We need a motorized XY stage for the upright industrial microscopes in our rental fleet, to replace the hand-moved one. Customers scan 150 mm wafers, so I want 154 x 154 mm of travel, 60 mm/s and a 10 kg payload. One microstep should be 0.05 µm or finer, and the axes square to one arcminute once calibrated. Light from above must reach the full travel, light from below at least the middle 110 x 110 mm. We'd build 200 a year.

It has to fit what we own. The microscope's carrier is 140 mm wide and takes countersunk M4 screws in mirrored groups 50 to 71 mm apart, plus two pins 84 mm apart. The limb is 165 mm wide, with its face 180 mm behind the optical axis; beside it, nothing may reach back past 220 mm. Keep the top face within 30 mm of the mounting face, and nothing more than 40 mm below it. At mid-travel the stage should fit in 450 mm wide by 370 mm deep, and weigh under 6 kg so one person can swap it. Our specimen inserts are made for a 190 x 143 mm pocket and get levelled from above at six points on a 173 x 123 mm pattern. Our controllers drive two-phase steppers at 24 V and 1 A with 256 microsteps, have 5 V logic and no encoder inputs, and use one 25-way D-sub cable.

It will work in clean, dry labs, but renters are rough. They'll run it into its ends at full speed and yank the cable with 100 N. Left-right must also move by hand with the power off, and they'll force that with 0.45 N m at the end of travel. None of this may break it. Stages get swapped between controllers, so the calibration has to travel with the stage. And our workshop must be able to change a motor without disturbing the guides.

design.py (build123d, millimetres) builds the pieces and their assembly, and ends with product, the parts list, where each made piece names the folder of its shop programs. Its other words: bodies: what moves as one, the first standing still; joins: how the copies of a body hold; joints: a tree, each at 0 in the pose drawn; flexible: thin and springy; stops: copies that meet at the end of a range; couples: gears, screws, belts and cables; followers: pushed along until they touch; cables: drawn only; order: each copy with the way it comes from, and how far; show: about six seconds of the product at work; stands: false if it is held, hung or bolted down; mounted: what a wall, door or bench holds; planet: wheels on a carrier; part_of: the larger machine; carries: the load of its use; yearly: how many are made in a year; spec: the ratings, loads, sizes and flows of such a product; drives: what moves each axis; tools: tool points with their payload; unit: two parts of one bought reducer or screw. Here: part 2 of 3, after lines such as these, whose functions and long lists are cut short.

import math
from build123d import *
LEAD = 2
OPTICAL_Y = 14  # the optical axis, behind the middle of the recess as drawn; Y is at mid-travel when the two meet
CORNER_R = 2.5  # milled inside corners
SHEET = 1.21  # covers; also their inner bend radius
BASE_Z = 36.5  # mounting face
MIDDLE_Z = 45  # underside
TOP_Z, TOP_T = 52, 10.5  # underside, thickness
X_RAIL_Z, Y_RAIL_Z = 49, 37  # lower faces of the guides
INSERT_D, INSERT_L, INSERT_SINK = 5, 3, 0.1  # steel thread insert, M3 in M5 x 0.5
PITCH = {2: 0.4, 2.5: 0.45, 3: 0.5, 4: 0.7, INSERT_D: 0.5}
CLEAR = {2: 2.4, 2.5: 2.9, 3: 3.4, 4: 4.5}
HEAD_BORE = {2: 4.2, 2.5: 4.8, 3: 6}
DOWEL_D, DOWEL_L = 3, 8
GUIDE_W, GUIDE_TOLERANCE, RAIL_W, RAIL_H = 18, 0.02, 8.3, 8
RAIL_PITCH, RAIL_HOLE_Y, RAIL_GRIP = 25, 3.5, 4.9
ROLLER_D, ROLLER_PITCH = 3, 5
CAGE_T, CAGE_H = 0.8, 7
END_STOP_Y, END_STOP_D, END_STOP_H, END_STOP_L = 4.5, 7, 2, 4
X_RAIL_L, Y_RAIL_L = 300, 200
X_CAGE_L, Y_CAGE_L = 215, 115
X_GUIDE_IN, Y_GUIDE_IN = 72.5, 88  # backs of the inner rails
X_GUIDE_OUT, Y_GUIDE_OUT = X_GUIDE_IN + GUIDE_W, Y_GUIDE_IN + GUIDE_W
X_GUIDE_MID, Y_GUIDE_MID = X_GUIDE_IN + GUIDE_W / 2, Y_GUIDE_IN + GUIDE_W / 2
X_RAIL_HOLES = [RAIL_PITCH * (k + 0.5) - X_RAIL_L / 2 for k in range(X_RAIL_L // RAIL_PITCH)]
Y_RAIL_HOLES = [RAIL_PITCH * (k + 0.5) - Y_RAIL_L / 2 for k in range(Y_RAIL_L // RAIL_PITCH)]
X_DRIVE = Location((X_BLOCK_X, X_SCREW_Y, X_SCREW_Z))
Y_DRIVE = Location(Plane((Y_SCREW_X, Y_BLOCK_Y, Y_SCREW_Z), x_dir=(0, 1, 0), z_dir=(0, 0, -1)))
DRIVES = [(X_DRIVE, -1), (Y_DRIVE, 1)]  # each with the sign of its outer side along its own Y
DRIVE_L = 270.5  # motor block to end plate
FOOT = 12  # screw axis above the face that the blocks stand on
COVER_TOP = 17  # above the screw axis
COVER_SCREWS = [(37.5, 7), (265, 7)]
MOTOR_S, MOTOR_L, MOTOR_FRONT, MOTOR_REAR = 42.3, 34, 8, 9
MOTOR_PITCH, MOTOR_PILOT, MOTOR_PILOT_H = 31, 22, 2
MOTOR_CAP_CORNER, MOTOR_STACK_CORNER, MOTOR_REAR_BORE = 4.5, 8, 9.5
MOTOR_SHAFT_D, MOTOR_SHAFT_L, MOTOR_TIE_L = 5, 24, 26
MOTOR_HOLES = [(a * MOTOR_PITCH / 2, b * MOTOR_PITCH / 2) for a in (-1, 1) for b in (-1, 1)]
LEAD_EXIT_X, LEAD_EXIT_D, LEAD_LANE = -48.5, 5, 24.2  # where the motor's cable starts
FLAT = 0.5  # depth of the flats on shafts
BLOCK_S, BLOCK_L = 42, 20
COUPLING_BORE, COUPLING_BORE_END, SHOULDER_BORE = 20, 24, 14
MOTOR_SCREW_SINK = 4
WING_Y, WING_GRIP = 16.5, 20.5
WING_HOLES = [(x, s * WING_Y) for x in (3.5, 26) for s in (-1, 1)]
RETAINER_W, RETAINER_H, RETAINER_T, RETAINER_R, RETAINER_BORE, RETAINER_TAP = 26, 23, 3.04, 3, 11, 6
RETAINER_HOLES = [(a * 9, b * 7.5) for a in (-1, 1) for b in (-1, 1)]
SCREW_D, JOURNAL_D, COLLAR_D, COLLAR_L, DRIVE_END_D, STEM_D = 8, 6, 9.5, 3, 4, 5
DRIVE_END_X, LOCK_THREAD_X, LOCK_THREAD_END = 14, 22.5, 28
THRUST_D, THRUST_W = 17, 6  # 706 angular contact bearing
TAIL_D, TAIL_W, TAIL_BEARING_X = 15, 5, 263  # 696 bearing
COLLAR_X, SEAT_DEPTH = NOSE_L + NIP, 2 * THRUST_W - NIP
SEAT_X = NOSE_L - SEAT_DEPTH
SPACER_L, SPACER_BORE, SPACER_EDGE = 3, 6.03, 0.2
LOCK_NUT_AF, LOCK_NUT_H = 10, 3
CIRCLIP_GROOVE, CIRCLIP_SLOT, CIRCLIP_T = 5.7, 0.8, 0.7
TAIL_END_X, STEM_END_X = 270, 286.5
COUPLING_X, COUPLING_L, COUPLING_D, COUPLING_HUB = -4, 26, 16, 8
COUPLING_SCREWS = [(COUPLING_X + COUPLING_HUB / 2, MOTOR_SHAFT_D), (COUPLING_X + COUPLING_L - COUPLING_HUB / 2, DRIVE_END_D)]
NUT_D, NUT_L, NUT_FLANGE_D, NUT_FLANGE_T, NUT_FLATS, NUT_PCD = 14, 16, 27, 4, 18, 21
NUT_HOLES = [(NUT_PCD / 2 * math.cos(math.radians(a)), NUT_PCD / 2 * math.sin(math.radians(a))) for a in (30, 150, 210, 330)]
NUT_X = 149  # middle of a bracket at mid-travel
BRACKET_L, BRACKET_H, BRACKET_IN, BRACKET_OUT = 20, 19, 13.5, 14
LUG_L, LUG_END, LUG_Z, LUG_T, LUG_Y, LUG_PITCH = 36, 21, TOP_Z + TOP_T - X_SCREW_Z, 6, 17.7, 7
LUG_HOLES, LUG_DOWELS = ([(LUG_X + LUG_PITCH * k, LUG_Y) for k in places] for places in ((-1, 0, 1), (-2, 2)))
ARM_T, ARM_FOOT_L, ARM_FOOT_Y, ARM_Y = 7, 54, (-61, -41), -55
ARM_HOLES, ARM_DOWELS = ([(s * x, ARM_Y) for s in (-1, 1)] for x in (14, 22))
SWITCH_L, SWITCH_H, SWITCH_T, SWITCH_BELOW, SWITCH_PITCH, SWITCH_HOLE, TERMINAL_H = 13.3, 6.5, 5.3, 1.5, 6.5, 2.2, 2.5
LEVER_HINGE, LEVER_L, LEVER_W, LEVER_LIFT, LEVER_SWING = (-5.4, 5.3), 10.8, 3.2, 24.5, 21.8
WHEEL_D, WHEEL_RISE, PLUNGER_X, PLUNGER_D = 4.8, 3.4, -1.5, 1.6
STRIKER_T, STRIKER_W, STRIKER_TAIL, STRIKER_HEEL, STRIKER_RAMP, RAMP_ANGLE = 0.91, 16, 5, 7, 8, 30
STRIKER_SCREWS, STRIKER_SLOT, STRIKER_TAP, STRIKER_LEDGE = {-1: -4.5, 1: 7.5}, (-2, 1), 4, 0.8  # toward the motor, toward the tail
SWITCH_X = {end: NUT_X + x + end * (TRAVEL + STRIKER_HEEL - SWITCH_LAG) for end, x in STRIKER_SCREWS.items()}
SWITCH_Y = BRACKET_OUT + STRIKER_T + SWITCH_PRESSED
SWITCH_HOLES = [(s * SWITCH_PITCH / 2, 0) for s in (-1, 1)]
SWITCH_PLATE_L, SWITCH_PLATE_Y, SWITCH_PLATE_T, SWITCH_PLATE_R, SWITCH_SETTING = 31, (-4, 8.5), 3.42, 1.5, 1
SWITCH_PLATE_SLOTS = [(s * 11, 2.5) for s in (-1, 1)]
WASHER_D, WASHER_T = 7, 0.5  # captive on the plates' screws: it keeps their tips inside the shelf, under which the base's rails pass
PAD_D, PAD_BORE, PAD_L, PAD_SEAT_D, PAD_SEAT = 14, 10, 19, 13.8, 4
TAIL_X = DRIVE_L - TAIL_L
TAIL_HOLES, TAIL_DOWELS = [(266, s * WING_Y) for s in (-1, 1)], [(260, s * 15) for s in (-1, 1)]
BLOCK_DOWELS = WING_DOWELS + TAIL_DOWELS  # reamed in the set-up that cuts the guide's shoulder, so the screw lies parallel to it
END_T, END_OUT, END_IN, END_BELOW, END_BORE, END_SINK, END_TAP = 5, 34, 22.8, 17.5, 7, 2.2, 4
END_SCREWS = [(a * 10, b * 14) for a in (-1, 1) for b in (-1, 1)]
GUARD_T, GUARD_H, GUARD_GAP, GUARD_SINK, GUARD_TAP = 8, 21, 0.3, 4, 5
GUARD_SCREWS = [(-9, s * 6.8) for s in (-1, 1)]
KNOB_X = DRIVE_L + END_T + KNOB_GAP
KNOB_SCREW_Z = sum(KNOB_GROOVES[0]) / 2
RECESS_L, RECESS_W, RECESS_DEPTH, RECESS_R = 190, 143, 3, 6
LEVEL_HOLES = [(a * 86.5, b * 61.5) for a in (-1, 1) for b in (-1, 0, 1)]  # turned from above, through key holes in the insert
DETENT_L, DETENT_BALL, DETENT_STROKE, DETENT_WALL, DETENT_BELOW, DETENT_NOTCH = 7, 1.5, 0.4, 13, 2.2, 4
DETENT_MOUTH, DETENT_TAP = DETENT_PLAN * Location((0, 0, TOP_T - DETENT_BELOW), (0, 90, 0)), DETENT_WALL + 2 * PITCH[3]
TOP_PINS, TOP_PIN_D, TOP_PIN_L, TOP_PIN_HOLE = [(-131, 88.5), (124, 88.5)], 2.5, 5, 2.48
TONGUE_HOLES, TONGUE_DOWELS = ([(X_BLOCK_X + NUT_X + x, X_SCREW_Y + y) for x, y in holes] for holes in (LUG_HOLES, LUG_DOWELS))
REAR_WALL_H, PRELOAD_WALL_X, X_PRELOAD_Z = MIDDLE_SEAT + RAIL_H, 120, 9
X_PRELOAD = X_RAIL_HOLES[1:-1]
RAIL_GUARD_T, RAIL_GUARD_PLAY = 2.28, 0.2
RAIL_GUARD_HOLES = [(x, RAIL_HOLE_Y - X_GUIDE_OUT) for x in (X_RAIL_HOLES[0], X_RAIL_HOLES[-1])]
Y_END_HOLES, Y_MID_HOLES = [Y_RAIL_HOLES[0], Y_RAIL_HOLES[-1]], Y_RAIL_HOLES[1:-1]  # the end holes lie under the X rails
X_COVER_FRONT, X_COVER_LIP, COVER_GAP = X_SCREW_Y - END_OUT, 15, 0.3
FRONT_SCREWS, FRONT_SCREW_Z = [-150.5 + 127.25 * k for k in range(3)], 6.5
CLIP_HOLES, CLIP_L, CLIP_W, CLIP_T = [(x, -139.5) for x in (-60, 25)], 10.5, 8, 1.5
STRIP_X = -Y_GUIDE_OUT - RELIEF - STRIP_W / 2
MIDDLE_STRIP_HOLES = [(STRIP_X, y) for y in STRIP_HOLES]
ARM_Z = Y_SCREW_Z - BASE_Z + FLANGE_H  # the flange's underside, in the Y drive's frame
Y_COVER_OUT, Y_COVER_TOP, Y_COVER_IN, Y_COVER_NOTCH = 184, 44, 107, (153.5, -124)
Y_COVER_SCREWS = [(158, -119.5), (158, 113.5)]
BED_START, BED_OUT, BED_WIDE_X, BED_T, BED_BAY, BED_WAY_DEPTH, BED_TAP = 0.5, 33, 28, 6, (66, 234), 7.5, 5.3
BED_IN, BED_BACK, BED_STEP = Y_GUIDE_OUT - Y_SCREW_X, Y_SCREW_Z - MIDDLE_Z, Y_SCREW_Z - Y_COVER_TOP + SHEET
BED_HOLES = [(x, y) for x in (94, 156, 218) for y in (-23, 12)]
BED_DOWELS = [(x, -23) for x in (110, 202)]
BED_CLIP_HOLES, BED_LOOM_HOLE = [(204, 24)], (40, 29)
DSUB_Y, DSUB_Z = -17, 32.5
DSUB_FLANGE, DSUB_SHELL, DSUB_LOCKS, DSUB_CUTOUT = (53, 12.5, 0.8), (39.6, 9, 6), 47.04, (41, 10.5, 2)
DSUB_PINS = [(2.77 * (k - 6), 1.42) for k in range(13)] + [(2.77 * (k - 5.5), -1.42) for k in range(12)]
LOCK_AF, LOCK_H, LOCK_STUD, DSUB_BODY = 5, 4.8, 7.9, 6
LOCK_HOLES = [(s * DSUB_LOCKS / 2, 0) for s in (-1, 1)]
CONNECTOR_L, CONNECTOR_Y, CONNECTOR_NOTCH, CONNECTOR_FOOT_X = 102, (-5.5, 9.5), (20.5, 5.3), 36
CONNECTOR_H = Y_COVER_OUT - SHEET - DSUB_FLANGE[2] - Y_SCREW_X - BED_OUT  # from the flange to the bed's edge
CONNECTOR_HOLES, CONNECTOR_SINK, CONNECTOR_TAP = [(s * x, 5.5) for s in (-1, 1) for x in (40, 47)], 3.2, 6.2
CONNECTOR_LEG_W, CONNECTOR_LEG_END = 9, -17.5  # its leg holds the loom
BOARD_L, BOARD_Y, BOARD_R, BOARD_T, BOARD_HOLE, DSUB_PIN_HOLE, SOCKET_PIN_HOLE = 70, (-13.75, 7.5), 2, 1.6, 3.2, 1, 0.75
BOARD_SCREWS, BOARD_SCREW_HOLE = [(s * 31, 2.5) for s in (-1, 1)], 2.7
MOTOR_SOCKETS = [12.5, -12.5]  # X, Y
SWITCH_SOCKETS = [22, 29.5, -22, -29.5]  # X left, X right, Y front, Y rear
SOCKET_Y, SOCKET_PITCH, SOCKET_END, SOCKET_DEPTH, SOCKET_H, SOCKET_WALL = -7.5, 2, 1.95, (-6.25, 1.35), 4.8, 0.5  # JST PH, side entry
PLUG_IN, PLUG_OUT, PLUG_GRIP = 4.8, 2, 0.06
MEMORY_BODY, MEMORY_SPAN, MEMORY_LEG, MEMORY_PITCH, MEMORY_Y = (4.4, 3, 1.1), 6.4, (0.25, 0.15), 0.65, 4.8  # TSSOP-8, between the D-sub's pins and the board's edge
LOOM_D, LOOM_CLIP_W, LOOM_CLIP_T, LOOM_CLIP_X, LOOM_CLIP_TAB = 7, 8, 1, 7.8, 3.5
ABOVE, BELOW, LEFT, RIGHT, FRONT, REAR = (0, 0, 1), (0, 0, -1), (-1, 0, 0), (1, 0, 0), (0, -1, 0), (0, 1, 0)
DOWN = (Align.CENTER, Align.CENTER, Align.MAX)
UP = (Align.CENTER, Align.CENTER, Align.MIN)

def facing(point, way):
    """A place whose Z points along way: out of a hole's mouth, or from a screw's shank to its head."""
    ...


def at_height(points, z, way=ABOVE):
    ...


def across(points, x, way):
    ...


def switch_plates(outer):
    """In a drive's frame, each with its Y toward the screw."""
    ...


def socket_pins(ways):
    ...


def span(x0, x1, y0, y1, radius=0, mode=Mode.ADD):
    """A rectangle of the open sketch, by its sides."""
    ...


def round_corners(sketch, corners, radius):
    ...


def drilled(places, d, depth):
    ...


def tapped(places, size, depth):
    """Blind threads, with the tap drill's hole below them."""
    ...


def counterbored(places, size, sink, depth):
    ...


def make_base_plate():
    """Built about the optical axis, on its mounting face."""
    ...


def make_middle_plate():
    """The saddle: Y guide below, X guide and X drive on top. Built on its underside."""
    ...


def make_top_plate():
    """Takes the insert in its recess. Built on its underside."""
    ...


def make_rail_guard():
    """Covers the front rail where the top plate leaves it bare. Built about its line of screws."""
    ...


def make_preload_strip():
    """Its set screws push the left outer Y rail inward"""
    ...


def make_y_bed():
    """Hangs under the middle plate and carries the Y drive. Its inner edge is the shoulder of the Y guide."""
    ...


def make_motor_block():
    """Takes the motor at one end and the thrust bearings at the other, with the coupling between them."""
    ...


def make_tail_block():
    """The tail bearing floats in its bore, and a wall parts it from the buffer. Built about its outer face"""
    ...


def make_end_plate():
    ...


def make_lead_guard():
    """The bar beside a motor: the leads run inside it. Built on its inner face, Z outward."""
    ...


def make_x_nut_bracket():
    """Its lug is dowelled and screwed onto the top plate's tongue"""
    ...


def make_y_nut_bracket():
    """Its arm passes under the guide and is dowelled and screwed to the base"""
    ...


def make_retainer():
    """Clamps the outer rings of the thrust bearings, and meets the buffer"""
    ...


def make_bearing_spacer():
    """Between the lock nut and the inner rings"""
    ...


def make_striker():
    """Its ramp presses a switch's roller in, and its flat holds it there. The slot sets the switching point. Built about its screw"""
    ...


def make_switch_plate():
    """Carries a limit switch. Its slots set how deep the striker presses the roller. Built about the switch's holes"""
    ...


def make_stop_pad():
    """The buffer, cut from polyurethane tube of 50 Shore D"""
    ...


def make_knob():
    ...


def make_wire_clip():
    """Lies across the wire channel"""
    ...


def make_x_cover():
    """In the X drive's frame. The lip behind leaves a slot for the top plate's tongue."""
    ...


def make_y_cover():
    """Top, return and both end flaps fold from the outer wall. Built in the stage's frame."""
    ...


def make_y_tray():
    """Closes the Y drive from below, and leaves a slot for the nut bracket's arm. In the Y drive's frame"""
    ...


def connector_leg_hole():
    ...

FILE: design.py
def make_connector_bracket():
    """Stands on the Y bed's edge between the D-sub's flange and the board. The screw locks clamp cover and flange to it. Built on its outer face"""
    half, (low, high), (notch_x, notch_y) = CONNECTOR_L / 2, CONNECTOR_Y, CONNECTOR_NOTCH
    with BuildPart() as bracket:
        with BuildSketch() as plan:
            span(-half, half, low, high)
            span(-half, CONNECTOR_LEG_W - half, CONNECTOR_LEG_END, low)
            round_corners(plan, [(CONNECTOR_LEG_W - half, low)], CORNER_R)
            span(-notch_x, notch_x, CONNECTOR_LEG_END, notch_y, CORNER_R, Mode.SUBTRACT)
        extrude(amount=-DSUB_BODY)
        with BuildSketch():  # feet
            for s in (-1, 1):
                span(s * CONNECTOR_FOOT_X, s * half, low, high)
        extrude(amount=-CONNECTOR_H)
        counterbored(at_height(CONNECTOR_HOLES, 0), 3, CONNECTOR_SINK, CONNECTOR_H)
        drilled(at_height(LOCK_HOLES, 0), 3, DSUB_BODY)
        drilled(at_height(BOARD_SCREWS, 0), 2.5, DSUB_BODY)
        tapped([connector_leg_hole()], 3, BED_TAP)
    return bracket.part


def make_memory_board():
    """Holds the error map and gathers the six leads onto the D-sub, which stands on its underside"""
    with BuildPart() as board:
        with BuildSketch():
            span(-BOARD_L / 2, BOARD_L / 2, *BOARD_Y, BOARD_R)
            with Locations(*LOCK_HOLES):
                Circle(BOARD_HOLE / 2, mode=Mode.SUBTRACT)
            with Locations(*BOARD_SCREWS):
                Circle(BOARD_SCREW_HOLE / 2, mode=Mode.SUBTRACT)
            with Locations(*DSUB_PINS):
                Circle(DSUB_PIN_HOLE / 2, mode=Mode.SUBTRACT)
            with Locations(*[(x + pin, SOCKET_Y) for sockets, ways in ((MOTOR_SOCKETS, 4), (SWITCH_SOCKETS, 2)) for x in sockets for pin in socket_pins(ways)]):
                Circle(SOCKET_PIN_HOLE / 2, mode=Mode.SUBTRACT)
        extrude(amount=BOARD_T)
    return board.part


# ---------------------------------------------------------------- bought parts

CAP_HEAD = {2: (3.8, 1.5), 2.5: (4.5, 2), 3: (5.5, 2.5), 4: (7, 3)}  # across, key
PAN_HEAD = {2: (4, 1.6), 3: (5.6, 2.4)}  # across, high


def shank(size, length):
    with BuildPart() as rod:
        Cylinder(size / 2, length, align=DOWN)
        chamfer(rod.edges().sort_by(Axis.Z)[0], 0.12 * size)
    return rod.part


def hex_socket(top, key, depth):
    with BuildSketch(Plane.XY.offset(top)) as socket:
        RegularPolygon(key / 2, 6, major_radius=False)
    extrude(socket.sketch, -depth, mode=Mode.SUBTRACT)


def make_cap_screw(size, length):
    head, key = CAP_HEAD[size]
    with BuildPart() as screw:
        Cylinder(head / 2, size, align=UP)
        chamfer(screw.edges().sort_by(Axis.Z)[-1], 0.08 * size)
        add(shank(size, length))
        hex_socket(size, key, 0.55 * size)
    return screw.part


def make_washer_screw(size, length):
    """A cap screw with a captive washer, which bears on z = 0."""
    plain = make_cap_screw(size, length)
    with BuildPart() as screw:
        Cylinder(WASHER_D / 2, WASHER_T, align=UP)
        with Locations((0, 0, WASHER_T)):
            add(plain)
    return screw.part


def make_pan_screw(size, length):
    head, high = PAN_HEAD[size]
    with BuildPart() as screw:
        Cylinder(head / 2, high, align=UP)
        fillet(screw.edges().sort_by(Axis.Z)[-1], 0.55 * high)
        add(shank(size, length))
        with Locations((0, 0, high)):
            for turn in (0, 90):
                Box(0.5 * head, 0.12 * head, 0.6 * high, rotation=(0, 0, turn), align=DOWN, mode=Mode.SUBTRACT)
    return screw.part


def make_set_screw(size, length):
    with BuildPart() as screw:
        add(shank(size, length))
        hex_socket(0, size / 2, 0.39 * length)
    return screw.part


def make_dowel(d, length):
    with BuildPart() as pin:
        Cylinder(d / 2, length, align=UP)
        chamfer(pin.edges().filter_by(GeomType.CIRCLE), 0.1 * d)
    return pin.part


def make_sleeve(outside, bore, length):
    with BuildPart() as sleeve:
        Cylinder(outside / 2, length, align=UP)
        Hole(bore / 2)
    return sleeve.part


def make_outer_ring(outside, bore, shields, width):
    """With its shields, which stand back from the faces."""
    with BuildPart() as ring:
        add(make_sleeve(outside, bore, width))
        drilled([facing((0, 0, width), ABOVE), facing((0, 0, 0), BELOW)], shields, 0.3)
    return ring.part


def make_nut(size, flats, high):
    with BuildPart() as nut:
        with BuildSketch():
            RegularPolygon(flats / 2, 6, major_radius=False)
            Circle(size / 2, mode=Mode.SUBTRACT)
        extrude(amount=high)
    return nut.part


def make_plunger_body():
    """Its nose lies on z = 0."""
    with BuildPart() as body:
        add(shank(3, DETENT_L))
        drilled([facing((0, 0, 0), ABOVE)], DETENT_BALL + 0.04, 0.6 * DETENT_L)
        with Locations((0, 0, -DETENT_L)):
            Box(3, 0.4, 0.5, align=UP, mode=Mode.SUBTRACT)  # slot
    return body.part


def make_plunger_ball():
    with BuildPart() as ball:
        with Locations((0, 0, DETENT_STROKE - DETENT_BALL / 2)):
            Sphere(DETENT_BALL / 2)
    return ball.part


def make_circlip():
    inner = CIRCLIP_GROOVE / 2
    with BuildPart() as ring:
        with BuildSketch():
            with Locations((0, 0.25)):
                Circle(inner + 1.05)
            span(-3.15, 3.15, -inner - 2.7, -1.7)  # lugs
            Circle(inner + 2.7, mode=Mode.INTERSECT)
            Circle(inner, mode=Mode.SUBTRACT)
            span(-0.75, 0.75, -2 * inner, 0, mode=Mode.SUBTRACT)
            with Locations((-1.95, -3.9), (1.95, -3.9)):
                Circle(0.6, mode=Mode.SUBTRACT)
        extrude(amount=CIRCLIP_T)
    return ring.part


def make_rail(length, holes):
    """Its back lies on y = 0 and its seat on z = 0; the 90 degree groove looks toward +y."""
    apex = GUIDE_W / 2 - ROLLER_D / math.sqrt(2)
    lip = RAIL_W - apex
    with BuildPart() as rail:
        with BuildSketch(Plane.YZ):
            span(0, RAIL_W, 0, RAIL_H)
            Polygon((apex, RAIL_H / 2), (RAIL_W, RAIL_H / 2 - lip), (RAIL_W, RAIL_H / 2 + lip), align=None, mode=Mode.SUBTRACT)
        extrude(amount=length / 2, both=True)
        counterbored(at_height([(x, RAIL_HOLE_Y) for x in holes], RAIL_H), 3, RAIL_H - RAIL_GRIP, RAIL_H)
        for s in (-1, 1):
            drilled(across([(END_STOP_Y, RAIL_H / 2)], s * length / 2, s), 3, END_STOP_L + 2)
    return rail.part


def make_cage(length):
    """Rollers in a brass strip, each at right angles to the last."""
    count = length // ROLLER_PITCH
    with BuildPart() as cage:
        Box(length, CAGE_T, CAGE_H)
        with Locations(*[Location((ROLLER_PITCH * (k - (count - 1) / 2), 0, 0), (45 if k % 2 else -45, 0, 0)) for k in range(count)]):
            Cylinder(ROLLER_D / 2, ROLLER_D - 0.2)
    return cage.part


def make_end_stop():
    """Its wide head keeps the cage in the groove."""
    with BuildPart() as screw:
        Cylinder(END_STOP_D / 2, END_STOP_H, align=UP)
        chamfer(screw.edges().sort_by(Axis.Z)[-1], 0.4)
        add(shank(3, END_STOP_L))
        hex_socket(END_STOP_H, 2, 1.5)
    return screw.part


def along_x(d, start, end, mode=Mode.ADD):
    with Locations(facing((start, 0, 0), RIGHT)):
        Cylinder(d / 2, end - start, align=UP, mode=mode)


def shaft_flat(d, start, end, side=1):
    with Locations(((start + end) / 2, 0, side * (d - FLAT))):
        Box(end - start, d, d, mode=Mode.SUBTRACT)


def make_ball_screw(stem):
    """In the drive's frame. The X screw has a stem for the knob."""
    with BuildPart() as screw:
        along_x(DRIVE_END_D, DRIVE_END_X, LOCK_THREAD_X)
        along_x(JOURNAL_D, LOCK_THREAD_X, TAIL_END_X)
        along_x(COLLAR_D, COLLAR_X, COLLAR_X + COLLAR_L)
        along_x(SCREW_D, COLLAR_X, TAIL_BEARING_X)
        if stem:
            along_x(STEM_D, TAIL_END_X, STEM_END_X)
        ends = screw.edges().filter_by(GeomType.CIRCLE).sort_by(Axis.X)
        chamfer([ends[0], ends[-1]], 0.3)
        with BuildSketch(Plane.YZ.offset(TAIL_BEARING_X + TAIL_W)):  # DIN 471 groove
            Circle(JOURNAL_D)
            Circle(CIRCLIP_GROOVE / 2, mode=Mode.SUBTRACT)
        extrude(amount=CIRCLIP_SLOT, mode=Mode.SUBTRACT)
        shaft_flat(DRIVE_END_D, DRIVE_END_X, LOCK_THREAD_X - 1)
        if stem:
            shaft_flat(STEM_D, KNOB_X + 2, STEM_END_X, -1)
    return screw.part


def make_ball_nut():
    """Its flange seats on x = 0."""
    with BuildPart() as nut:
        with BuildSketch(Plane.YZ):
            Circle(NUT_FLANGE_D / 2)
            Rectangle(NUT_FLANGE_D, NUT_FLATS, mode=Mode.INTERSECT)
            with Locations(*NUT_HOLES):
                Circle(CLEAR[3] / 2, mode=Mode.SUBTRACT)
        extrude(amount=NUT_FLANGE_T)
        along_x(NUT_D, NUT_FLANGE_T - NUT_L, 0)
        chamfer(nut.edges().filter_by(GeomType.CIRCLE).sort_by(Axis.X)[0], 0.8)
        along_x(SCREW_D, -NUT_L, NUT_L, Mode.SUBTRACT)
    return nut.part


def make_coupling():
    """In the drive's frame: two hubs and a bellows."""
    start, end = COUPLING_X + COUPLING_HUB, COUPLING_X + COUPLING_L - COUPLING_HUB
    with BuildPart() as coupling:
        along_x(COUPLING_D, COUPLING_X, start)
        along_x(COUPLING_D, end, end + COUPLING_HUB)
        along_x(COUPLING_D - 5, start, end)
        for k in range(4):
            along_x(COUPLING_D - 1, start + 1 + 2.3 * k, start + 2.1 + 2.3 * k)
        along_x(COUPLING_D - 6, start + 0.5, end - 0.5, Mode.SUBTRACT)
        for x, bore in COUPLING_SCREWS:
            along_x(bore, x - COUPLING_HUB / 2 - 1, x + COUPLING_HUB / 2 + 1, Mode.SUBTRACT)
            drilled(at_height([(x, 0)], COUPLING_D / 2), 3, COUPLING_D / 2)
    return coupling.part


def motor_slice(start, length, corner):
    with BuildSketch(Plane.YZ.offset(start)) as outline:
        Rectangle(MOTOR_S, MOTOR_S)
        chamfer(outline.vertices(), corner)
    extrude(outline.sketch, length)


def make_motor_caps():
    """The motor's pieces have the flange's face on x = 0. The leads leave toward -y."""
    with BuildPart() as caps:
        motor_slice(-MOTOR_FRONT, MOTOR_FRONT, MOTOR_CAP_CORNER)
        motor_slice(-MOTOR_L, MOTOR_REAR, MOTOR_CAP_CORNER)
        along_x(MOTOR_PILOT, 0, MOTOR_PILOT_H)
        with Locations(facing((LEAD_EXIT_X + BLOCK_L, -MOTOR_S / 2, 0), FRONT)):
            Cylinder(LEAD_EXIT_D / 2, LEAD_EXIT_D, align=UP)
        along_x(MOTOR_SHAFT_D + 0.1, -MOTOR_L, MOTOR_PILOT_H, Mode.SUBTRACT)
        along_x(MOTOR_REAR_BORE, -MOTOR_L, 2 - MOTOR_L, Mode.SUBTRACT)
        drilled(across(MOTOR_HOLES, 0, 1), 3, MOTOR_L)
        drilled(across(MOTOR_HOLES, -MOTOR_L, -1), HEAD_BORE[3] + 0.4, PAN_HEAD[3][1])
    return caps.part


def make_motor_stator():
    length = MOTOR_L - MOTOR_FRONT - MOTOR_REAR
    with BuildPart() as stator:
        motor_slice(MOTOR_REAR - MOTOR_L, length, MOTOR_STACK_CORNER)
        along_x(MOTOR_PILOT + 4.2, -MOTOR_L, 0, Mode.SUBTRACT)
        drilled(across(MOTOR_HOLES, 0, 1), 3.2, MOTOR_L)
        packs = [MOTOR_REAR - MOTOR_L + length * k / 8 for k in range(1, 8)]
        with BuildSketch(*[Plane.YZ.offset(x) for x in packs]):  # lines between the packs of laminations
            Rectangle(2 * MOTOR_S, 2 * MOTOR_S)
            with BuildSketch(mode=Mode.SUBTRACT) as inside:
                Rectangle(MOTOR_S - 0.3, MOTOR_S - 0.3)
                chamfer(inside.vertices(), MOTOR_STACK_CORNER)
        extrude(amount=0.1, both=True, mode=Mode.SUBTRACT)
        for s in (-1, 1):  # their keying marks
            drilled(at_height([(x, -7.5) for x in packs], s * MOTOR_S / 2, (0, 0, s)), 1, 0.6)
    return stator.part


def make_motor_rotor():
    with BuildPart() as rotor:
        along_x(MOTOR_SHAFT_D, 1 - MOTOR_L, MOTOR_SHAFT_L)
        chamfer(rotor.edges().filter_by(GeomType.CIRCLE), 0.3)
        along_x(MOTOR_PILOT + 4, MOTOR_REAR - MOTOR_L + 0.1, -MOTOR_FRONT - 0.1)
        along_x(MOTOR_REAR_BORE - 0.4, 1.4 - MOTOR_L, 1.9 - MOTOR_L)  # the rear bearing's shield
        shaft_flat(MOTOR_SHAFT_D, MOTOR_SHAFT_L - 15, MOTOR_SHAFT_L)
        with Locations((1 - MOTOR_L, 0, 0)):
            Box(1.4, MOTOR_REAR_BORE, 0.8, mode=Mode.SUBTRACT)
    return rotor.part


def make_motor_ties():
    """The four screws that hold the motor together."""
    screw = make_pan_screw(3, MOTOR_TIE_L)
    with BuildPart() as ties:
        with Locations(*across(MOTOR_HOLES, PAN_HEAD[3][1] - MOTOR_L, -1)):
            add(screw)
    return ties.part


def make_switch_case():
    """A switch lies on z = 0, with its holes on the X axis and its lever toward +y."""
    top = SWITCH_H - SWITCH_BELOW
    with BuildPart() as case:
        with BuildSketch() as plan:
            span(-SWITCH_L / 2, SWITCH_L / 2, -SWITCH_BELOW, top)
            chamfer(plan.vertices(), 0.4)
            with Locations(*SWITCH_HOLES):
                Circle(SWITCH_HOLE / 2, mode=Mode.SUBTRACT)
        extrude(amount=SWITCH_T)
        with Locations((PLUNGER_X - 0.25, top - 1.5, SWITCH_T / 2)):
            Box(2 * PLUNGER_D, 3, PLUNGER_D + 0.1, mode=Mode.SUBTRACT)  # the plunger's guide
        with Locations((*LEVER_HINGE, SWITCH_T / 2)):
            Cylinder(0.65, LEVER_W + 0.2, mode=Mode.SUBTRACT)
    return case.part


def make_switch_lever():
    with BuildPart() as lever:
        with Locations(Location((*LEVER_HINGE, SWITCH_T / 2), (0, 0, LEVER_LIFT))):
            Cylinder(0.6, LEVER_W)
            Box(LEVER_L, 0.3, LEVER_W, align=(Align.MIN, Align.CENTER, Align.CENTER))
            with Locations(*[(LEVER_L, WHEEL_RISE / 2 + 0.3, s * (LEVER_W / 2 - 0.15)) for s in (-1, 1)]):
                Box(2, WHEEL_RISE + 0.9, 0.3)  # the roller's ears
            with Locations((LEVER_L, WHEEL_RISE, 0)):
                Cylinder(WHEEL_D / 2, LEVER_W - 0.6)
                Cylinder(0.6, LEVER_W + 0.4)
        with Locations(facing((PLUNGER_X, SWITCH_H - SWITCH_BELOW - 1, SWITCH_T / 2), REAR)):
            Cylinder(PLUNGER_D / 2, 2.8, align=UP)
    return lever.part


def make_switch_terminals():
    """They are potted in a cap, with the two-core lead that leaves by either end."""
    with BuildPart() as cap:
        with BuildSketch():
            span(-SWITCH_L / 2, SWITCH_L / 2, -SWITCH_BELOW - TERMINAL_H, -SWITCH_BELOW)
        extrude(amount=SWITCH_T)
    return cap.part


def d_outline(inset):
    """The D of the connector's shell."""
    length, high = DSUB_SHELL[0] - 2 * inset, DSUB_SHELL[1] - 2 * inset
    with BuildSketch() as outline:
        Trapezoid(length + 0.8, high, 80, rotation=180)
        fillet(outline.vertices(), 2.6 - inset)
    return outline.sketch


def make_dsub_shell():
    """The D-sub's pieces have the flange's front on z = 0."""
    with BuildPart() as shell:
        with BuildSketch():
            RectangleRounded(*DSUB_FLANGE[:2], 1)
            with Locations(*LOCK_HOLES):
                Circle(BOARD_HOLE / 2, mode=Mode.SUBTRACT)
        extrude(amount=-DSUB_FLANGE[2])
        extrude(d_outline(0), DSUB_SHELL[2], dir=ABOVE)
        extrude(d_outline(0.4), DSUB_SHELL[2], both=True, mode=Mode.SUBTRACT)
        with Locations(*[(3 * (k - 4.5), s * DSUB_SHELL[1] / 2, 3.4) for k in range(10) for s in (-1, 1)]):  # earthing dimples
            Box(1.2, 0.5, 1.8, mode=Mode.SUBTRACT)
    return shell.part


def make_dsub_insert():
    with BuildPart() as insert:
        extrude(d_outline(0.4), DSUB_FLANGE[2] + DSUB_BODY, dir=BELOW)
        drilled(at_height(DSUB_PINS, 0), 0.7, 2 * DSUB_BODY)
    return insert.part


def make_dsub_pins():
    with BuildPart() as pins:
        with Locations(*at_height(DSUB_PINS, 0)):
            Cylinder(0.5, DSUB_SHELL[2] - 1, align=UP)
            Cylinder(0.35, DSUB_FLANGE[2] + DSUB_BODY + BOARD_T + 1.5, align=DOWN)
    return pins.part


def make_screw_lock():
    with BuildPart() as lock:
        with BuildSketch():
            RegularPolygon(LOCK_AF / 2, 6, major_radius=False)
        extrude(amount=LOCK_H)
        add(shank(3, LOCK_STUD))
        drilled(at_height([(0, 0)], LOCK_H), 2.85, LOCK_H - 1)  # 4-40 UNC, for the stage cable's hood
    return lock.part


def make_socket(ways):
    """Lies on the board at z = 0 and opens toward -y; the slot in its top keys the plug."""
    half, (mouth, back) = socket_pins(ways)[-1] + SOCKET_END, SOCKET_DEPTH
    with BuildPart() as socket:
        with BuildSketch():
            span(-half, half, mouth, back)
        extrude(amount=SOCKET_H)
        with BuildSketch(Plane.XZ.offset(-mouth)):
            span(SOCKET_WALL - half, half - SOCKET_WALL, SOCKET_WALL, SOCKET_H - SOCKET_WALL)
            span(SOCKET_END - half, half - SOCKET_END, SOCKET_WALL, SOCKET_H)
        extrude(amount=-PLUG_IN, mode=Mode.SUBTRACT)
        with Locations(*[(x, 0) for x in socket_pins(ways)]):
            Cylinder(0.3, BOARD_T + 1.8, align=DOWN)
    return socket.part


def make_plug(ways):
    half, mouth = socket_pins(ways)[-1] + SOCKET_END, SOCKET_DEPTH[0]
    grip, key = half - SOCKET_WALL + PLUG_GRIP / 2, half - SOCKET_END - 0.2
    with BuildPart() as plug:
        with BuildSketch(Plane.XZ.offset(PLUG_OUT - mouth)):
            span(-grip, grip, SOCKET_WALL, SOCKET_H - SOCKET_WALL)
            span(-key, key, SOCKET_WALL, SOCKET_H)
        extrude(amount=-PLUG_OUT - PLUG_IN)
        with BuildSketch(Plane.XZ.offset(PLUG_OUT - mouth)):  # the rim that fingers pull
            span(-half, half, SOCKET_WALL, SOCKET_H)
        extrude(amount=-1)
    return plug.part


def make_memory_chip():
    """Lies on the board at z = 0, with its legs along X."""
    with BuildPart() as chip:
        Box(*MEMORY_BODY, align=UP)
        with Locations(*[(0, MEMORY_PITCH * (k - 1.5)) for k in range(4)]):
            Box(MEMORY_SPAN, *MEMORY_LEG, align=UP)
    return chip.part


def make_loom_clip():
    """A P-clip round a loom along Y. Built about its screw."""
    with BuildPart() as clip:
        with BuildSketch(Plane.XZ):
            span(-LOOM_CLIP_TAB, LOOM_CLIP_X, 0, 2 * LOOM_CLIP_T)
            with Locations((LOOM_CLIP_X, LOOM_D / 2 + LOOM_CLIP_T)):
                Circle(LOOM_D / 2 + LOOM_CLIP_T)
                Circle(LOOM_D / 2, mode=Mode.SUBTRACT)
        extrude(amount=LOOM_CLIP_W / 2, both=True)
        drilled(at_height([(0, 0)], 2 * LOOM_CLIP_T), CLEAR[3], 2 * LOOM_CLIP_T)
    return clip.part


# ---------------------------------------------------------------- places

OVER = Rot(180, 0, 0)
ALONG = Rot(0, 90, 0)  # lays a round piece's Z along the screw
X_FIXED_RAILS = [Location((0, s * X_GUIDE_OUT, X_RAIL_Z), (0, 0, 90 + s * 90)) for s in (-1, 1)]
X_MOVING_RAILS = [Location((0, s * X_GUIDE_IN, X_RAIL_Z + RAIL_H), (0, 0, 90 + s * 90)) * OVER for s in (-1, 1)]
Y_INNER_RAILS = [Location((s * Y_GUIDE_IN, OPTICAL_Y, Y_RAIL_Z), (0, 0, -s * 90)) for s in (-1, 1)]
Y_OUTER_RAILS = [Location((s * Y_GUIDE_OUT, 0, Y_RAIL_Z + RAIL_H), (0, 0, -s * 90)) * OVER for s in (-1, 1)]
FRAMES = [frame for frame, outer in DRIVES]
MOTORS = [frame * Pos(-BLOCK_L, 0, 0) for frame in FRAMES]
MOTOR_CASES = [frame * Pos(-BLOCK_L, 0, 0) * Rot(90 + outer * 90, 0, 0) for frame, outer in DRIVES]
GUARDS = [frame * Location(Plane((0, outer * BLOCK_S / 2, 0), x_dir=(1, 0, 0), z_dir=(0, outer, 0))) for frame, outer in DRIVES]
BRACKETS = [X_DRIVE * Pos(NUT_X, 0, 0), Y_DRIVE * Pos(NUT_X + OPTICAL_Y, 0, 0)]
SWITCH_PLATES = [frame * place for frame, outer in DRIVES for place in switch_plates(outer)]
SWITCHES = [frame * Location(Plane((x, outer * SWITCH_Y, SWITCH_PLATE_T + SWITCH_T * (outer * end > 0) - FOOT), x_dir=(end, 0, 0), z_dir=(0, 0, -outer * end))) for frame, outer in DRIVES for end, x in SWITCH_X.items()]
STRIKERS = [bracket * Location(Plane((x, outer * BRACKET_OUT, 0), x_dir=(end, 0, 0), z_dir=(0, outer, 0))) for bracket, (frame, outer) in zip(BRACKETS, DRIVES) for end, x in STRIKER_SCREWS.items()]
PADS = [face * Pos(PAD_SEAT - PAD_L, 0, 0) * ALONG for bracket, frame in zip(BRACKETS, FRAMES) for face in (bracket * Pos(-BRACKET_L / 2, 0, 0), frame * Pos(TAIL_X, 0, 0))]
PLUNGER = Pos(0, 0, TOP_Z) * DETENT_MOUTH * Pos(0, 0, -DETENT_WALL) * OVER
CLIPS = [*(Pos(x, y, MIDDLE_Z + REAR_WALL_H) for x, y in CLIP_HOLES), *(Y_DRIVE * Location((x, y, -FOOT), (0, 0, 180)) for x, y in BED_CLIP_HOLES)]
DSUB = Location(Plane((Y_COVER_OUT - SHEET, DSUB_Y, DSUB_Z), x_dir=(0, 1, 0), z_dir=RIGHT))
DSUB_SEAT = DSUB * Pos(0, 0, -DSUB_FLANGE[2])
BOARD = DSUB_SEAT * Pos(0, 0, -DSUB_BODY) * Rot(0, 180, 0)
MOTOR_PLUGS, SWITCH_PLUGS = ([BOARD * Pos(x, SOCKET_Y, BOARD_T) for x in sockets] for sockets in (MOTOR_SOCKETS, SWITCH_SOCKETS))
LOOM_CLIPS = [Location(Plane(hole.position, x_dir=side, z_dir=BELOW)) for hole, side in ((Y_DRIVE * Pos(*BED_LOOM_HOLE, -FOOT), RIGHT), (DSUB_SEAT * connector_leg_hole(), LEFT))]


def rail_screws(rails, holes):
    return [rail * Pos(x, RAIL_HOLE_Y, RAIL_GRIP) for rail in rails for x in holes]


def end_stops(rails, length):
    return [rail * facing((s * length / 2, END_STOP_Y, RAIL_H / 2), (s, 0, 0)) for rail in rails for s in (-1, 1)]


def on_both(places):
    return [frame * place for frame in FRAMES for place in places]


def on_screws(*stations):
    return on_both([Pos(x, 0, 0) * ALONG for x in stations])


X_RAIL_SCREWS = rail_screws(X_FIXED_RAILS[:1], X_RAIL_HOLES[1:-1]) + rail_screws(X_FIXED_RAILS[1:] + X_MOVING_RAILS, X_RAIL_HOLES)
Y_END_SCREWS = rail_screws(Y_OUTER_RAILS, Y_END_HOLES)
END_STOPS = end_stops(X_FIXED_RAILS + X_MOVING_RAILS, X_RAIL_L) + end_stops(Y_OUTER_RAILS + Y_INNER_RAILS, Y_RAIL_L)

if __name__ == "__main__":
    m2x4, m2x14 = make_pan_screw(2, 4), make_pan_screw(2, 14)
    m2x6, m2x8, m25x6, m25x8, m4x14 = (make_cap_screw(*size) for size in ((2, 6), (2, 8), (2.5, 6), (2.5, 8), (4, 14)))
    m3x4, m3x6, m3x8, m3x10, m3x12, m3x16, m3x20, m3x25 = (make_cap_screw(3, length) for length in (4, 6, 8, 10, 12, 16, 20, 25))
    set_m3x5, set_m3x8, set_m4x4 = make_set_screw(3, 5), make_set_screw(3, 8), make_set_screw(4, 4)

    x_rail, y_rail, end_stop = make_rail(X_RAIL_L, X_RAIL_HOLES), make_rail(Y_RAIL_L, Y_RAIL_HOLES), make_end_stop()
    x_cage, y_cage, dowel, top_pin = make_cage(X_CAGE_L), make_cage(Y_CAGE_L), make_dowel(DOWEL_D, DOWEL_L), make_dowel(TOP_PIN_D, TOP_PIN_L)
    motor_block, tail_block, end_plate, lead_guard = make_motor_block(), make_tail_block(), make_end_plate(), make_lead_guard()
    retainer, spacer, striker, wire_clip = make_retainer(), make_bearing_spacer(), make_striker(), make_wire_clip()
    caps, stator, rotor, ties = make_motor_caps(), make_motor_stator(), make_motor_rotor(), make_motor_ties()
    coupling, ball_nut, lock_nut, circlip = make_coupling(), make_ball_nut(), make_nut(JOURNAL_D, LOCK_NUT_AF, LOCK_NUT_H), make_circlip()
    thrust_inner, thrust_outer = make_sleeve(9.6, JOURNAL_D, THRUST_W), make_outer_ring(THRUST_D, 9.8, SHOULDER_BORE, THRUST_W)
    tail_inner, tail_outer = make_sleeve(8.9, JOURNAL_D, TAIL_W), make_outer_ring(TAIL_D, 9.1, 12.6, TAIL_W)
    case, lever, terminals = make_switch_case(), make_switch_lever(), make_switch_terminals()
    stop_pad, switch_plate, insert = make_stop_pad(), make_switch_plate(), make_sleeve(INSERT_D, 3, INSERT_L)
    screw_lock, loom_clip, washer_m3x8 = make_screw_lock(), make_loom_clip(), make_washer_screw(3, 8)
    socket, plug, switch_socket, switch_plug = make_socket(4), make_plug(4), make_socket(2), make_plug(2)
    top_face = TOP_Z + TOP_T
    assembly = Compound(children=[
        Location((0, OPTICAL_Y, BASE_Z)) * make_base_plate(),  # Base plate-1
        Location((0, 0, MIDDLE_Z)) * make_middle_plate(),  # Middle plate-1
        Location((0, 0, TOP_Z)) * make_top_plate(),  # Top plate-1
        *[place * set_m4x4 for place in at_height(LEVEL_HOLES, top_face - RECESS_DEPTH)],  # Levelling screw
        PLUNGER * make_plunger_body(),  # Plunger body-1
        PLUNGER * make_plunger_ball(),  # Plunger ball-1
        *[Location((x, y, top_face - TOP_PIN_L)) * top_pin for x, y in TOP_PINS],  # Top pin
        *[place * x_rail for place in X_FIXED_RAILS + X_MOVING_RAILS],  # X rail
        *[place * y_rail for place in Y_OUTER_RAILS + Y_INNER_RAILS],  # Y rail
        *[Location((0, s * X_GUIDE_MID, X_RAIL_Z + RAIL_H / 2)) * x_cage for s in (-1, 1)],  # X cage
        *[Location((s * Y_GUIDE_MID, OPTICAL_Y / 2, Y_RAIL_Z + RAIL_H / 2), (0, 0, 90)) * y_cage for s in (-1, 1)],  # Y cage
        *[place * m3x8 for place in X_RAIL_SCREWS],  # X rail screw
        *[place * m3x10 for place in rail_screws(Y_OUTER_RAILS, Y_MID_HOLES) + rail_screws(Y_INNER_RAILS, Y_RAIL_HOLES)],  # Y rail screw
        *[place * m3x8 for place in Y_END_SCREWS],  # Y rail end screw
        *[place * Pos(0, 0, -RAIL_GRIP - INSERT_SINK - INSERT_L) * insert for place in X_RAIL_SCREWS + Y_END_SCREWS],  # Thread insert
        *[place * end_stop for place in END_STOPS],  # End stop
        *[facing((x, X_GUIDE_OUT + 5, MIDDLE_Z + X_PRELOAD_Z), REAR) * set_m3x5 for x in X_PRELOAD],  # X preload screw
        *[facing((-Y_GUIDE_OUT - 8, y, Y_RAIL_Z + RAIL_H / 2), LEFT) * set_m3x8 for y in Y_RAIL_HOLES],  # Y preload screw
        Location((STRIP_X, 0, Y_RAIL_Z)) * make_preload_strip(),  # Preload strip-1
        *[place * m3x10 for place in at_height(MIDDLE_STRIP_HOLES, MIDDLE_Z - RAIL_GRIP, BELOW)],  # Strip screw
        Location((0, RAIL_HOLE_Y - X_GUIDE_OUT, X_RAIL_Z + RAIL_H)) * make_rail_guard(),  # Rail guard-1
        *[place * m2x14 for place in at_height(RAIL_GUARD_HOLES, X_RAIL_Z + RAIL_H + RAIL_GUARD_T)],  # Rail guard screw
        Y_DRIVE * make_y_bed(),  # Y bed-1
        *[Y_DRIVE * place * m3x12 for place in at_height(BED_HOLES, BED_BACK + BED_T)],  # Bed screw
        *[place * dowel for place in on_both(at_height(BLOCK_DOWELS, -FOOT - DOWEL_L / 2)) + [Y_DRIVE * p for p in at_height(BED_DOWELS, BED_BACK - DOWEL_L / 2)]],  # Dowel
        *[bracket * place * dowel for bracket, holes, z in zip(BRACKETS, (LUG_DOWELS, ARM_DOWELS), (LUG_Z, ARM_Z)) for place in at_height(holes, z - DOWEL_L / 2)],  # Dowel
        *[frame * motor_block for frame in FRAMES],  # Motor block
        *[frame * Pos(DRIVE_L, 0, 0) * tail_block for frame in FRAMES],  # Tail block
        *[place * m3x25 for place in on_both(at_height(WING_HOLES + TAIL_HOLES, WING_GRIP - FOOT))],  # Block screw
        *[place * caps for place in MOTOR_CASES],  # Motor caps
        *[place * stator for place in MOTORS],  # Motor stator
        *[place * ties for place in MOTORS],  # Motor ties
        *[place * rotor for place in MOTORS],  # Motor rotor
        *[place * m3x20 for place in on_both(across(MOTOR_HOLES, -MOTOR_SCREW_SINK, 1))],  # Motor screw
        *[place * lead_guard for place in GUARDS],  # Lead guard
        *[guard * place * m25x8 for guard in GUARDS for place in at_height(GUARD_SCREWS, GUARD_T - GUARD_SINK)],  # Guard screw
        *[frame * coupling for frame in FRAMES],  # Coupling
        *[place * set_m3x5 for place in on_both([Pos(x, 0, bore / 2 - FLAT + 5) for x, bore in COUPLING_SCREWS])],  # Coupling screw
        X_DRIVE * make_ball_screw(stem=True),  # X ball screw-1
        Y_DRIVE * make_ball_screw(stem=False),  # Y ball screw-1
        BRACKETS[0] * Pos(BRACKET_L / 2, 0, 0) * ball_nut,  # X ball nut-1
        BRACKETS[1] * Pos(BRACKET_L / 2, 0, 0) * ball_nut,  # Y ball nut-1
        BRACKETS[0] * make_x_nut_bracket(),  # X nut bracket-1
        BRACKETS[1] * make_y_nut_bracket(),  # Y nut bracket-1
        *[bracket * place * m3x10 for bracket in BRACKETS for place in across(NUT_HOLES, BRACKET_L / 2 + NUT_FLANGE_T, 1)],  # Nut screw
        *[place * m3x12 for place in at_height(TONGUE_HOLES, top_face + LUG_T)],  # Lug screw
        *[BRACKETS[1] * place * m4x14 for place in at_height(ARM_HOLES, ARM_Z + ARM_T)],  # Arm screw
        *[place * thrust_inner for place in on_screws(SEAT_X, SEAT_X + THRUST_W)],  # Thrust inner ring
        *[place * thrust_outer for place in on_screws(SEAT_X, SEAT_X + THRUST_W)],  # Thrust outer ring
        *[place * spacer for place in on_screws(SEAT_X - SPACER_L)],  # Bearing spacer
        *[place * lock_nut for place in on_screws(SEAT_X - SPACER_L - LOCK_NUT_H)],  # Lock nut
        *[frame * Location(Plane.YZ.offset(COLLAR_X)) * retainer for frame in FRAMES],  # Retainer
        *[place * m25x8 for place in on_both(across(RETAINER_HOLES, COLLAR_X + RETAINER_T, 1))],  # Retainer screw
        *[place * tail_inner for place in on_screws(TAIL_BEARING_X)],  # Tail inner ring
        *[place * tail_outer for place in on_screws(TAIL_BEARING_X)],  # Tail outer ring
        *[place * circlip for place in on_screws(TAIL_BEARING_X + TAIL_W)],  # Circlip
        *[frame * Pos(DRIVE_L, 0, 0) * end_plate for frame in FRAMES],  # End plate
        *[place * m2x6 for place in on_both(across(END_SCREWS, DRIVE_L + END_T - END_SINK, 1))],  # End plate screw
        X_DRIVE * Pos(KNOB_X, 0, 0) * ALONG * make_knob(),  # Knob-1
        X_DRIVE * Pos(KNOB_X + KNOB_SCREW_Z, 0, FLAT - STEM_D / 2 - 8) * OVER * set_m3x8,  # Knob screw-1
        *[place * switch_plate for place in SWITCH_PLATES],  # Switch plate
        *[plate * place * washer_m3x8 for plate in SWITCH_PLATES for place in at_height(SWITCH_PLATE_SLOTS, SWITCH_PLATE_T)],  # Switch plate screw
        *[place * case for place in SWITCHES],  # Switch case
        *[place * lever for place in SWITCHES],  # Switch lever
        *[place * terminals for place in SWITCHES],  # Switch terminals
        *[plate * place * m2x8 for plate in SWITCH_PLATES for place in at_height(SWITCH_HOLES, SWITCH_PLATE_T + SWITCH_T)],  # Switch screw
        *[place * striker for place in STRIKERS],  # Striker
        *[place * Pos(0, 0, STRIKER_T) * m3x4 for place in STRIKERS],  # Striker screw
        *[place * stop_pad for place in PADS],  # Stop pad
        *[place * wire_clip for place in CLIPS],  # Wire clip
        *[place * Pos(0, 0, CLIP_T) * m2x4 for place in CLIPS],  # Clip screw
        *[place * loom_clip for place in LOOM_CLIPS],  # Loom clip
        *[place * Pos(0, 0, 2 * LOOM_CLIP_T) * m3x6 for place in LOOM_CLIPS],  # Loom clip screw
        X_DRIVE * make_x_cover(),  # X cover-1
        make_y_cover(),  # Y cover-1
        Y_DRIVE * make_y_tray(),  # Y tray-1
        *[place * m2x4 for place in on_both(at_height(COVER_SCREWS, COVER_TOP)) + at_height(Y_COVER_SCREWS, Y_COVER_TOP)],  # Cover screw
        *[facing((x, X_COVER_FRONT, MIDDLE_Z + FRONT_SCREW_Z), FRONT) * m2x4 for x in FRONT_SCREWS],  # Cover screw
        DSUB_SEAT * make_connector_bracket(),  # Connector bracket-1
        *[DSUB_SEAT * place * m3x16 for place in at_height(CONNECTOR_HOLES, -CONNECTOR_SINK)],  # Connector screw
        BOARD * make_memory_board(),  # Memory board-1
        BOARD * Pos(0, MEMORY_Y, BOARD_T) * make_memory_chip(),  # Memory chip-1
        *[BOARD * place * m25x6 for place in at_height(BOARD_SCREWS, BOARD_T)],  # Board screw
        DSUB * make_dsub_shell(),  # D-sub shell-1
        DSUB * make_dsub_insert(),  # D-sub insert-1
        DSUB * make_dsub_pins(),  # D-sub pins-1
        *[DSUB * place * screw_lock for place in at_height(LOCK_HOLES, SHEET)],  # Screw lock
        *[place * socket for place in MOTOR_PLUGS],  # Socket
        *[place * plug for place in MOTOR_PLUGS],  # Plug
        *[place * switch_socket for place in SWITCH_PLUGS],  # Switch socket
        *[place * switch_plug for place in SWITCH_PLUGS],  # Switch plug
    ])


# ---------------------------------------------------------------- product


def copies(piece, first, last=None):
    return [f"{piece}-{k}" for k in range(first, (last or first) + 1)]


def share(piece, n, each):
    """The copies of a piece that belong to drive n (1 is X, 2 is Y)."""
    return copies(piece, (n - 1) * each + 1, n * each)


def put(names, way=None, travel=30, **more):
    return {"put": names, **({"from": list(way), "travel": travel} if way else {}), **more}


def point(place, *at):
    return [round(v, 2) for v in (place * Pos(*at)).position]


def way(place, *along):
    return [round(v, 4) + 0 for v in (place * Pos(*along)).position - place.position]


def made(folder, material, finish):
    return {"folder": folder, "material": material, "finish": finish}


def bought(name, material, finish, grams, *threads):
    return {"bought": name, "material": material, "finish": finish, "grams": grams, **({"threads": list(threads)} if threads else {})}


def thread(male, d, start, end, pitch=None):
    return {"male": male, "d": d, "pitch": pitch or PITCH[d], "from": list(start), "to": list(end)}


def standard(name, finish="blackened steel"):
    return {"bought": name, "finish": finish}


def rail(length, grams):
    ends = [thread(False, 3, (s * length / 2, END_STOP_Y, RAIL_H / 2), (s * (length / 2 - END_STOP_L - 2), END_STOP_Y, RAIL_H / 2)) for s in (-1, 1)]
    return bought(f"crossed roller guide rail, size 3, {length} long, hardened and ground in matched sets, {GUIDE_W} +-{GUIDE_TOLERANCE} wide", "bearing steel", "grey steel", grams, *ends)


def ball_screw(axis, tail):
    name = f"ball screw and nut 8 x 2, ground and preloaded, thread 218 long, 1.3 kN, ends finished to order, {tail}"
    return {
        f"{axis} ball screw": bought(name, "bearing steel", "bright steel", 88, thread(True, SCREW_D, (COLLAR_X + COLLAR_L, 0, 0), (TAIL_BEARING_X, 0, 0), LEAD), thread(True, JOURNAL_D, (LOCK_THREAD_X, 0, 0), (LOCK_THREAD_END, 0, 0), 0.75)),
        f"{axis} ball nut": bought(name, "bearing steel", "grey steel", 19, thread(False, SCREW_D, (NUT_FLANGE_T - NUT_L, 0, 0), (NUT_FLANGE_T, 0, 0), LEAD)),
    }


def drive_steps(n, axis):
    """Screw, blocks, bracket and motor are built on the bench. The drive goes onto six dowels, and lifts off them as one for service."""
    frame, outer = DRIVES[n - 1]
    tailward, motorward, up, outward = way(frame, 1, 0, 0), way(frame, -1, 0, 0), way(frame, 0, 0, 1), way(frame, 0, outer, 0)
    one = lambda *pieces: [f"{piece}-{n}" for piece in pieces]
    return [
        {"group": f"{axis} motor", "steps": [
            put(one("Motor caps", "Motor stator", "Motor ties", "Motor rotor")),
            put(one("Coupling"), tailward),
            put(copies("Coupling screw", 2 * n - 1), up, 15),
        ]},
        {"group": f"{axis} bracket", "steps": [put([f"{axis} nut bracket-1"]), put(copies("Stop pad", 2 * n - 1), motorward)]},
        {"group": f"{axis} tail", "steps": [put(one("Tail block")), put(copies("Stop pad", 2 * n), motorward)]},
        {"group": f"{axis} drive", "steps": [
            put([f"{axis} ball screw-1", f"{axis} ball nut-1"]),
            put([f"@{axis} bracket"], motorward, 175),
            put(share("Nut screw", n, 4), tailward, 15),  # left slack until the drive is on its plate
            put(one("Retainer"), motorward, 40),
            *(put([f"Thrust inner ring-{k}", f"Thrust outer ring-{k}"], motorward, 40) for k in (2 * n, 2 * n - 1)),
            put(one("Bearing spacer"), motorward),
            put(one("Lock nut"), motorward),
            put(one("Motor block"), motorward, 40),
            put(share("Retainer screw", n, 4), tailward, 15),
            put([f"@{axis} motor"], motorward, 50),
            put(share("Motor screw", n, 4), tailward, 25),
            put(copies("Coupling screw", 2 * n), up, 15),
            put([f"@{axis} tail"], tailward, 50),
            put(one("Tail inner ring", "Tail outer ring"), tailward),
            put(one("Circlip"), tailward),
        ]},
        put([f"@{axis} drive"], up, 60),
        put(share("Block screw", n, 6), up),
        put(copies("Lug screw", 1, 3) if axis == "X" else copies("Arm screw", 1, 2), up, 20),  # then the nut is run to the tail, and its screws are tightened
        put(one("Lead guard"), outward),
        put(share("Guard screw", n, 2), outward, 15),
        put(share("Striker", n, 2), up),
        put(share("Striker screw", n, 2), outward, 15),
        *(step for k in (2 * n - 1, 2 * n) for step in (
            {"group": f"switch {k}", "steps": [put([f"Switch plate-{k}"]), put([f"Switch {part}-{k}" for part in ("case", "lever", "terminals")], up), put(share("Switch screw", k, 2), up, 15)]},
            put([f"@switch {k}"], up))),
        put(share("Switch plate screw", n, 4), up, 15),
        put(one("End plate"), tailward),
        put(share("End plate screw", n, 4), tailward, 15),
    ]


def fit_end_stops(side, *rails):
    """On that side of these rails: 1 to 4 are the X rails, 5 to 8 the Y rails."""
    return put([f"End stop-{k}" for k, place in enumerate(END_STOPS, 1) if (k + 1) // 2 in rails and way(place, 0, 0, 1) == list(side)], side, 15)


ORDER = [
    put(["Middle plate-1"]),
    put(copies("Dowel", 1, 4), ABOVE, 15),
    put(copies("Dowel", 9, 10), BELOW, 15),
    put(copies("Thread insert", 1, 22), ABOVE, 15),
    put(copies("Thread insert", 47, 50), BELOW, 15),
    *(step for k in (1, 2) for step in ({"group": f"fixed rail {k}", "steps": [put([f"X rail-{k}"]), fit_end_stops(RIGHT, k)]}, put([f"@fixed rail {k}"], ABOVE))),
    put(copies("X rail screw", 1, 22), ABOVE, 15),
    put(["Rail guard-1"], ABOVE),
    put(copies("Rail guard screw", 1, 2), ABOVE, 20),
    {"group": "table", "steps": [
        put(["Top plate-1"]),
        put(copies("Top pin", 1, 2) + copies("Dowel", 11, 12), ABOVE, 10),
        put(copies("Levelling screw", 1, 6), ABOVE, 15),
        put(["Plunger body-1", "Plunger ball-1"], way(PLUNGER, 0, 0, -1), 20),
        put(copies("Thread insert", 23, 46), BELOW, 15),
        put(copies("X rail", 3, 4), BELOW),
        put(copies("X rail screw", 23, 46), BELOW, 15),
        fit_end_stops(RIGHT, 3, 4),
    ]},
    # The table is set down on 0.5 shims. Each cage is pushed endwise between its two grooves, which hold it, as far as their middle.
    put(["@table"], ABOVE),
    put(copies("X cage", 1, 2), LEFT, 265),
    fit_end_stops(LEFT, 1, 2, 3, 4),
    put(copies("X preload screw", 1, 10), REAR, 35),  # only then are the rear fixed rail's screws tightened
    {"group": "bed", "steps": [put(["Y bed-1"]), put(copies("Dowel", 5, 8), BELOW, 15)]},
    put(["@bed"], BELOW),
    put(copies("Bed screw", 1, 6), BELOW, 20),
    *(step for k in (1, 2) for step in ({"group": f"outer rail {k}", "steps": [put([f"Y rail-{k}"]), fit_end_stops(FRONT, 4 + k)]}, put([f"@outer rail {k}"], BELOW))),
    put(copies("Y rail screw", 1, 12) + copies("Y rail end screw", 1, 4), BELOW, 15),
    put(["Preload strip-1"], BELOW),
    put(copies("Strip screw", 1, 5), BELOW, 15),
    {"group": "base", "steps": [
        put(["Base plate-1"]),
        put(copies("Dowel", 13, 14), BELOW, 15),
        put(copies("Y rail", 3, 4), ABOVE),
        put(copies("Y rail screw", 13, 28), ABOVE, 15),
        fit_end_stops(FRONT, 7, 8),
    ]},
    put(["@base"], BELOW),
    put(copies("Y cage", 1, 2), REAR, 175),
    fit_end_stops(REAR, 5, 6, 7, 8),
    put(copies("Y preload screw", 1, 8), LEFT, 15),  # and the left outer rail's after these
    *drive_steps(1, "X"),
    *drive_steps(2, "Y"),
    {"group": "knob", "steps": [put(["Knob-1"]), put(["Knob screw-1"], BELOW, 15)]},
    put(["@knob"], RIGHT),
    *(put(copies(piece, *which), side, 15) for which, side in (((1, 2), ABOVE), ((3, 3), BELOW)) for piece in ("Wire clip", "Clip screw")),
    {"group": "board", "steps": [put(["Memory board-1"]), put(["Memory chip-1"] + copies("Socket", 1, 2) + copies("Switch socket", 1, 4), LEFT, 15)]},
    {"group": "connector", "steps": [
        put(["Connector bracket-1"]),
        put(["@board"], LEFT),
        put(copies("Board screw", 1, 2), LEFT, 15),
        put(["D-sub shell-1", "D-sub insert-1", "D-sub pins-1"], RIGHT, 15),
    ]},
    put(["@connector"], RIGHT),
    put(copies("Connector screw", 1, 4), RIGHT, 20),
    put(copies("Plug", 1, 2) + copies("Switch plug", 1, 4), BELOW, 20),
    put(copies("Loom clip", 1, 2), BELOW),
    put(copies("Loom clip screw", 1, 2), BELOW, 15),
    put(["Y cover-1"], RIGHT, 90),
    put(copies("Screw lock", 1, 2), RIGHT, 20),
    put(copies("Cover screw", 5, 6), ABOVE, 15),
    put(["Y tray-1"], path=[[-3.5, 0, 0], [0, 0, -30]]),
    put(copies("Cover screw", 3, 4), BELOW, 15),
    put(["X cover-1"], ABOVE, 50),
    put(copies("Cover screw", 1, 2), ABOVE, 15),
    put(copies("Cover screw", 7, 9), FRONT, 15),
]


def spindle(n, axis):
    """What turns with a ball screw."""
    return [f"{axis} ball screw-1", *(f"{piece}-{n}" for piece in ("Motor rotor", "Coupling", "Lock nut", "Bearing spacer", "Tail inner ring", "Circlip")), *share("Coupling screw", n, 2), *share("Thrust inner ring", n, 2)]


def nut_side(n, axis):
    """What travels with a ball nut."""
    return [f"{axis} ball nut-1", f"{axis} nut bracket-1", f"Stop pad-{2 * n - 1}", *share("Nut screw", n, 4), *share("Striker", n, 2), *share("Striker screw", n, 2)]


def named_in(steps):
    return [name for step in steps for name in (named_in(step["steps"]) if "group" in step else step["put"]) if name[0] != "@"]


LEVERS = ["x lever left", "x lever right", "y lever front", "y lever rear"]
BODIES = {
    "base": ["Base plate-1", *copies("Y rail", 3, 4), *copies("Y rail screw", 13, 28), *copies("End stop", 13, 16), *copies("Dowel", 13, 14), *copies("Arm screw", 1, 2), *nut_side(2, "Y")],
    "table": ["Top plate-1", *copies("Top pin", 1, 2), *copies("Levelling screw", 1, 6), "Plunger body-1", *copies("X rail", 3, 4), *copies("X rail screw", 23, 46), *copies("Thread insert", 23, 46),
              *copies("End stop", 5, 8), *copies("Dowel", 11, 12), *copies("Lug screw", 1, 3), *nut_side(1, "X")],
    "plunger": ["Plunger ball-1"],
    "x spindle": [*spindle(1, "X"), "Knob-1", "Knob screw-1"],
    "y spindle": spindle(2, "Y"),
    "front cage": ["X cage-1"], "rear cage": ["X cage-2"], "left cage": ["Y cage-1"], "right cage": ["Y cage-2"],
    **{body: [f"Switch lever-{k}"] for k, body in enumerate(LEVERS, 1)},
}
BODIES["saddle"] = [name for name in named_in(ORDER) if not any(name in body for body in BODIES.values())]


def cable(d, *points):
    """All wiring rides on the saddle, so nothing flexes."""
    return {"d": d, "finish": "black rubber", "through": [["saddle", [round(v, 2) for v in at], list(along)] for at, along in points]}
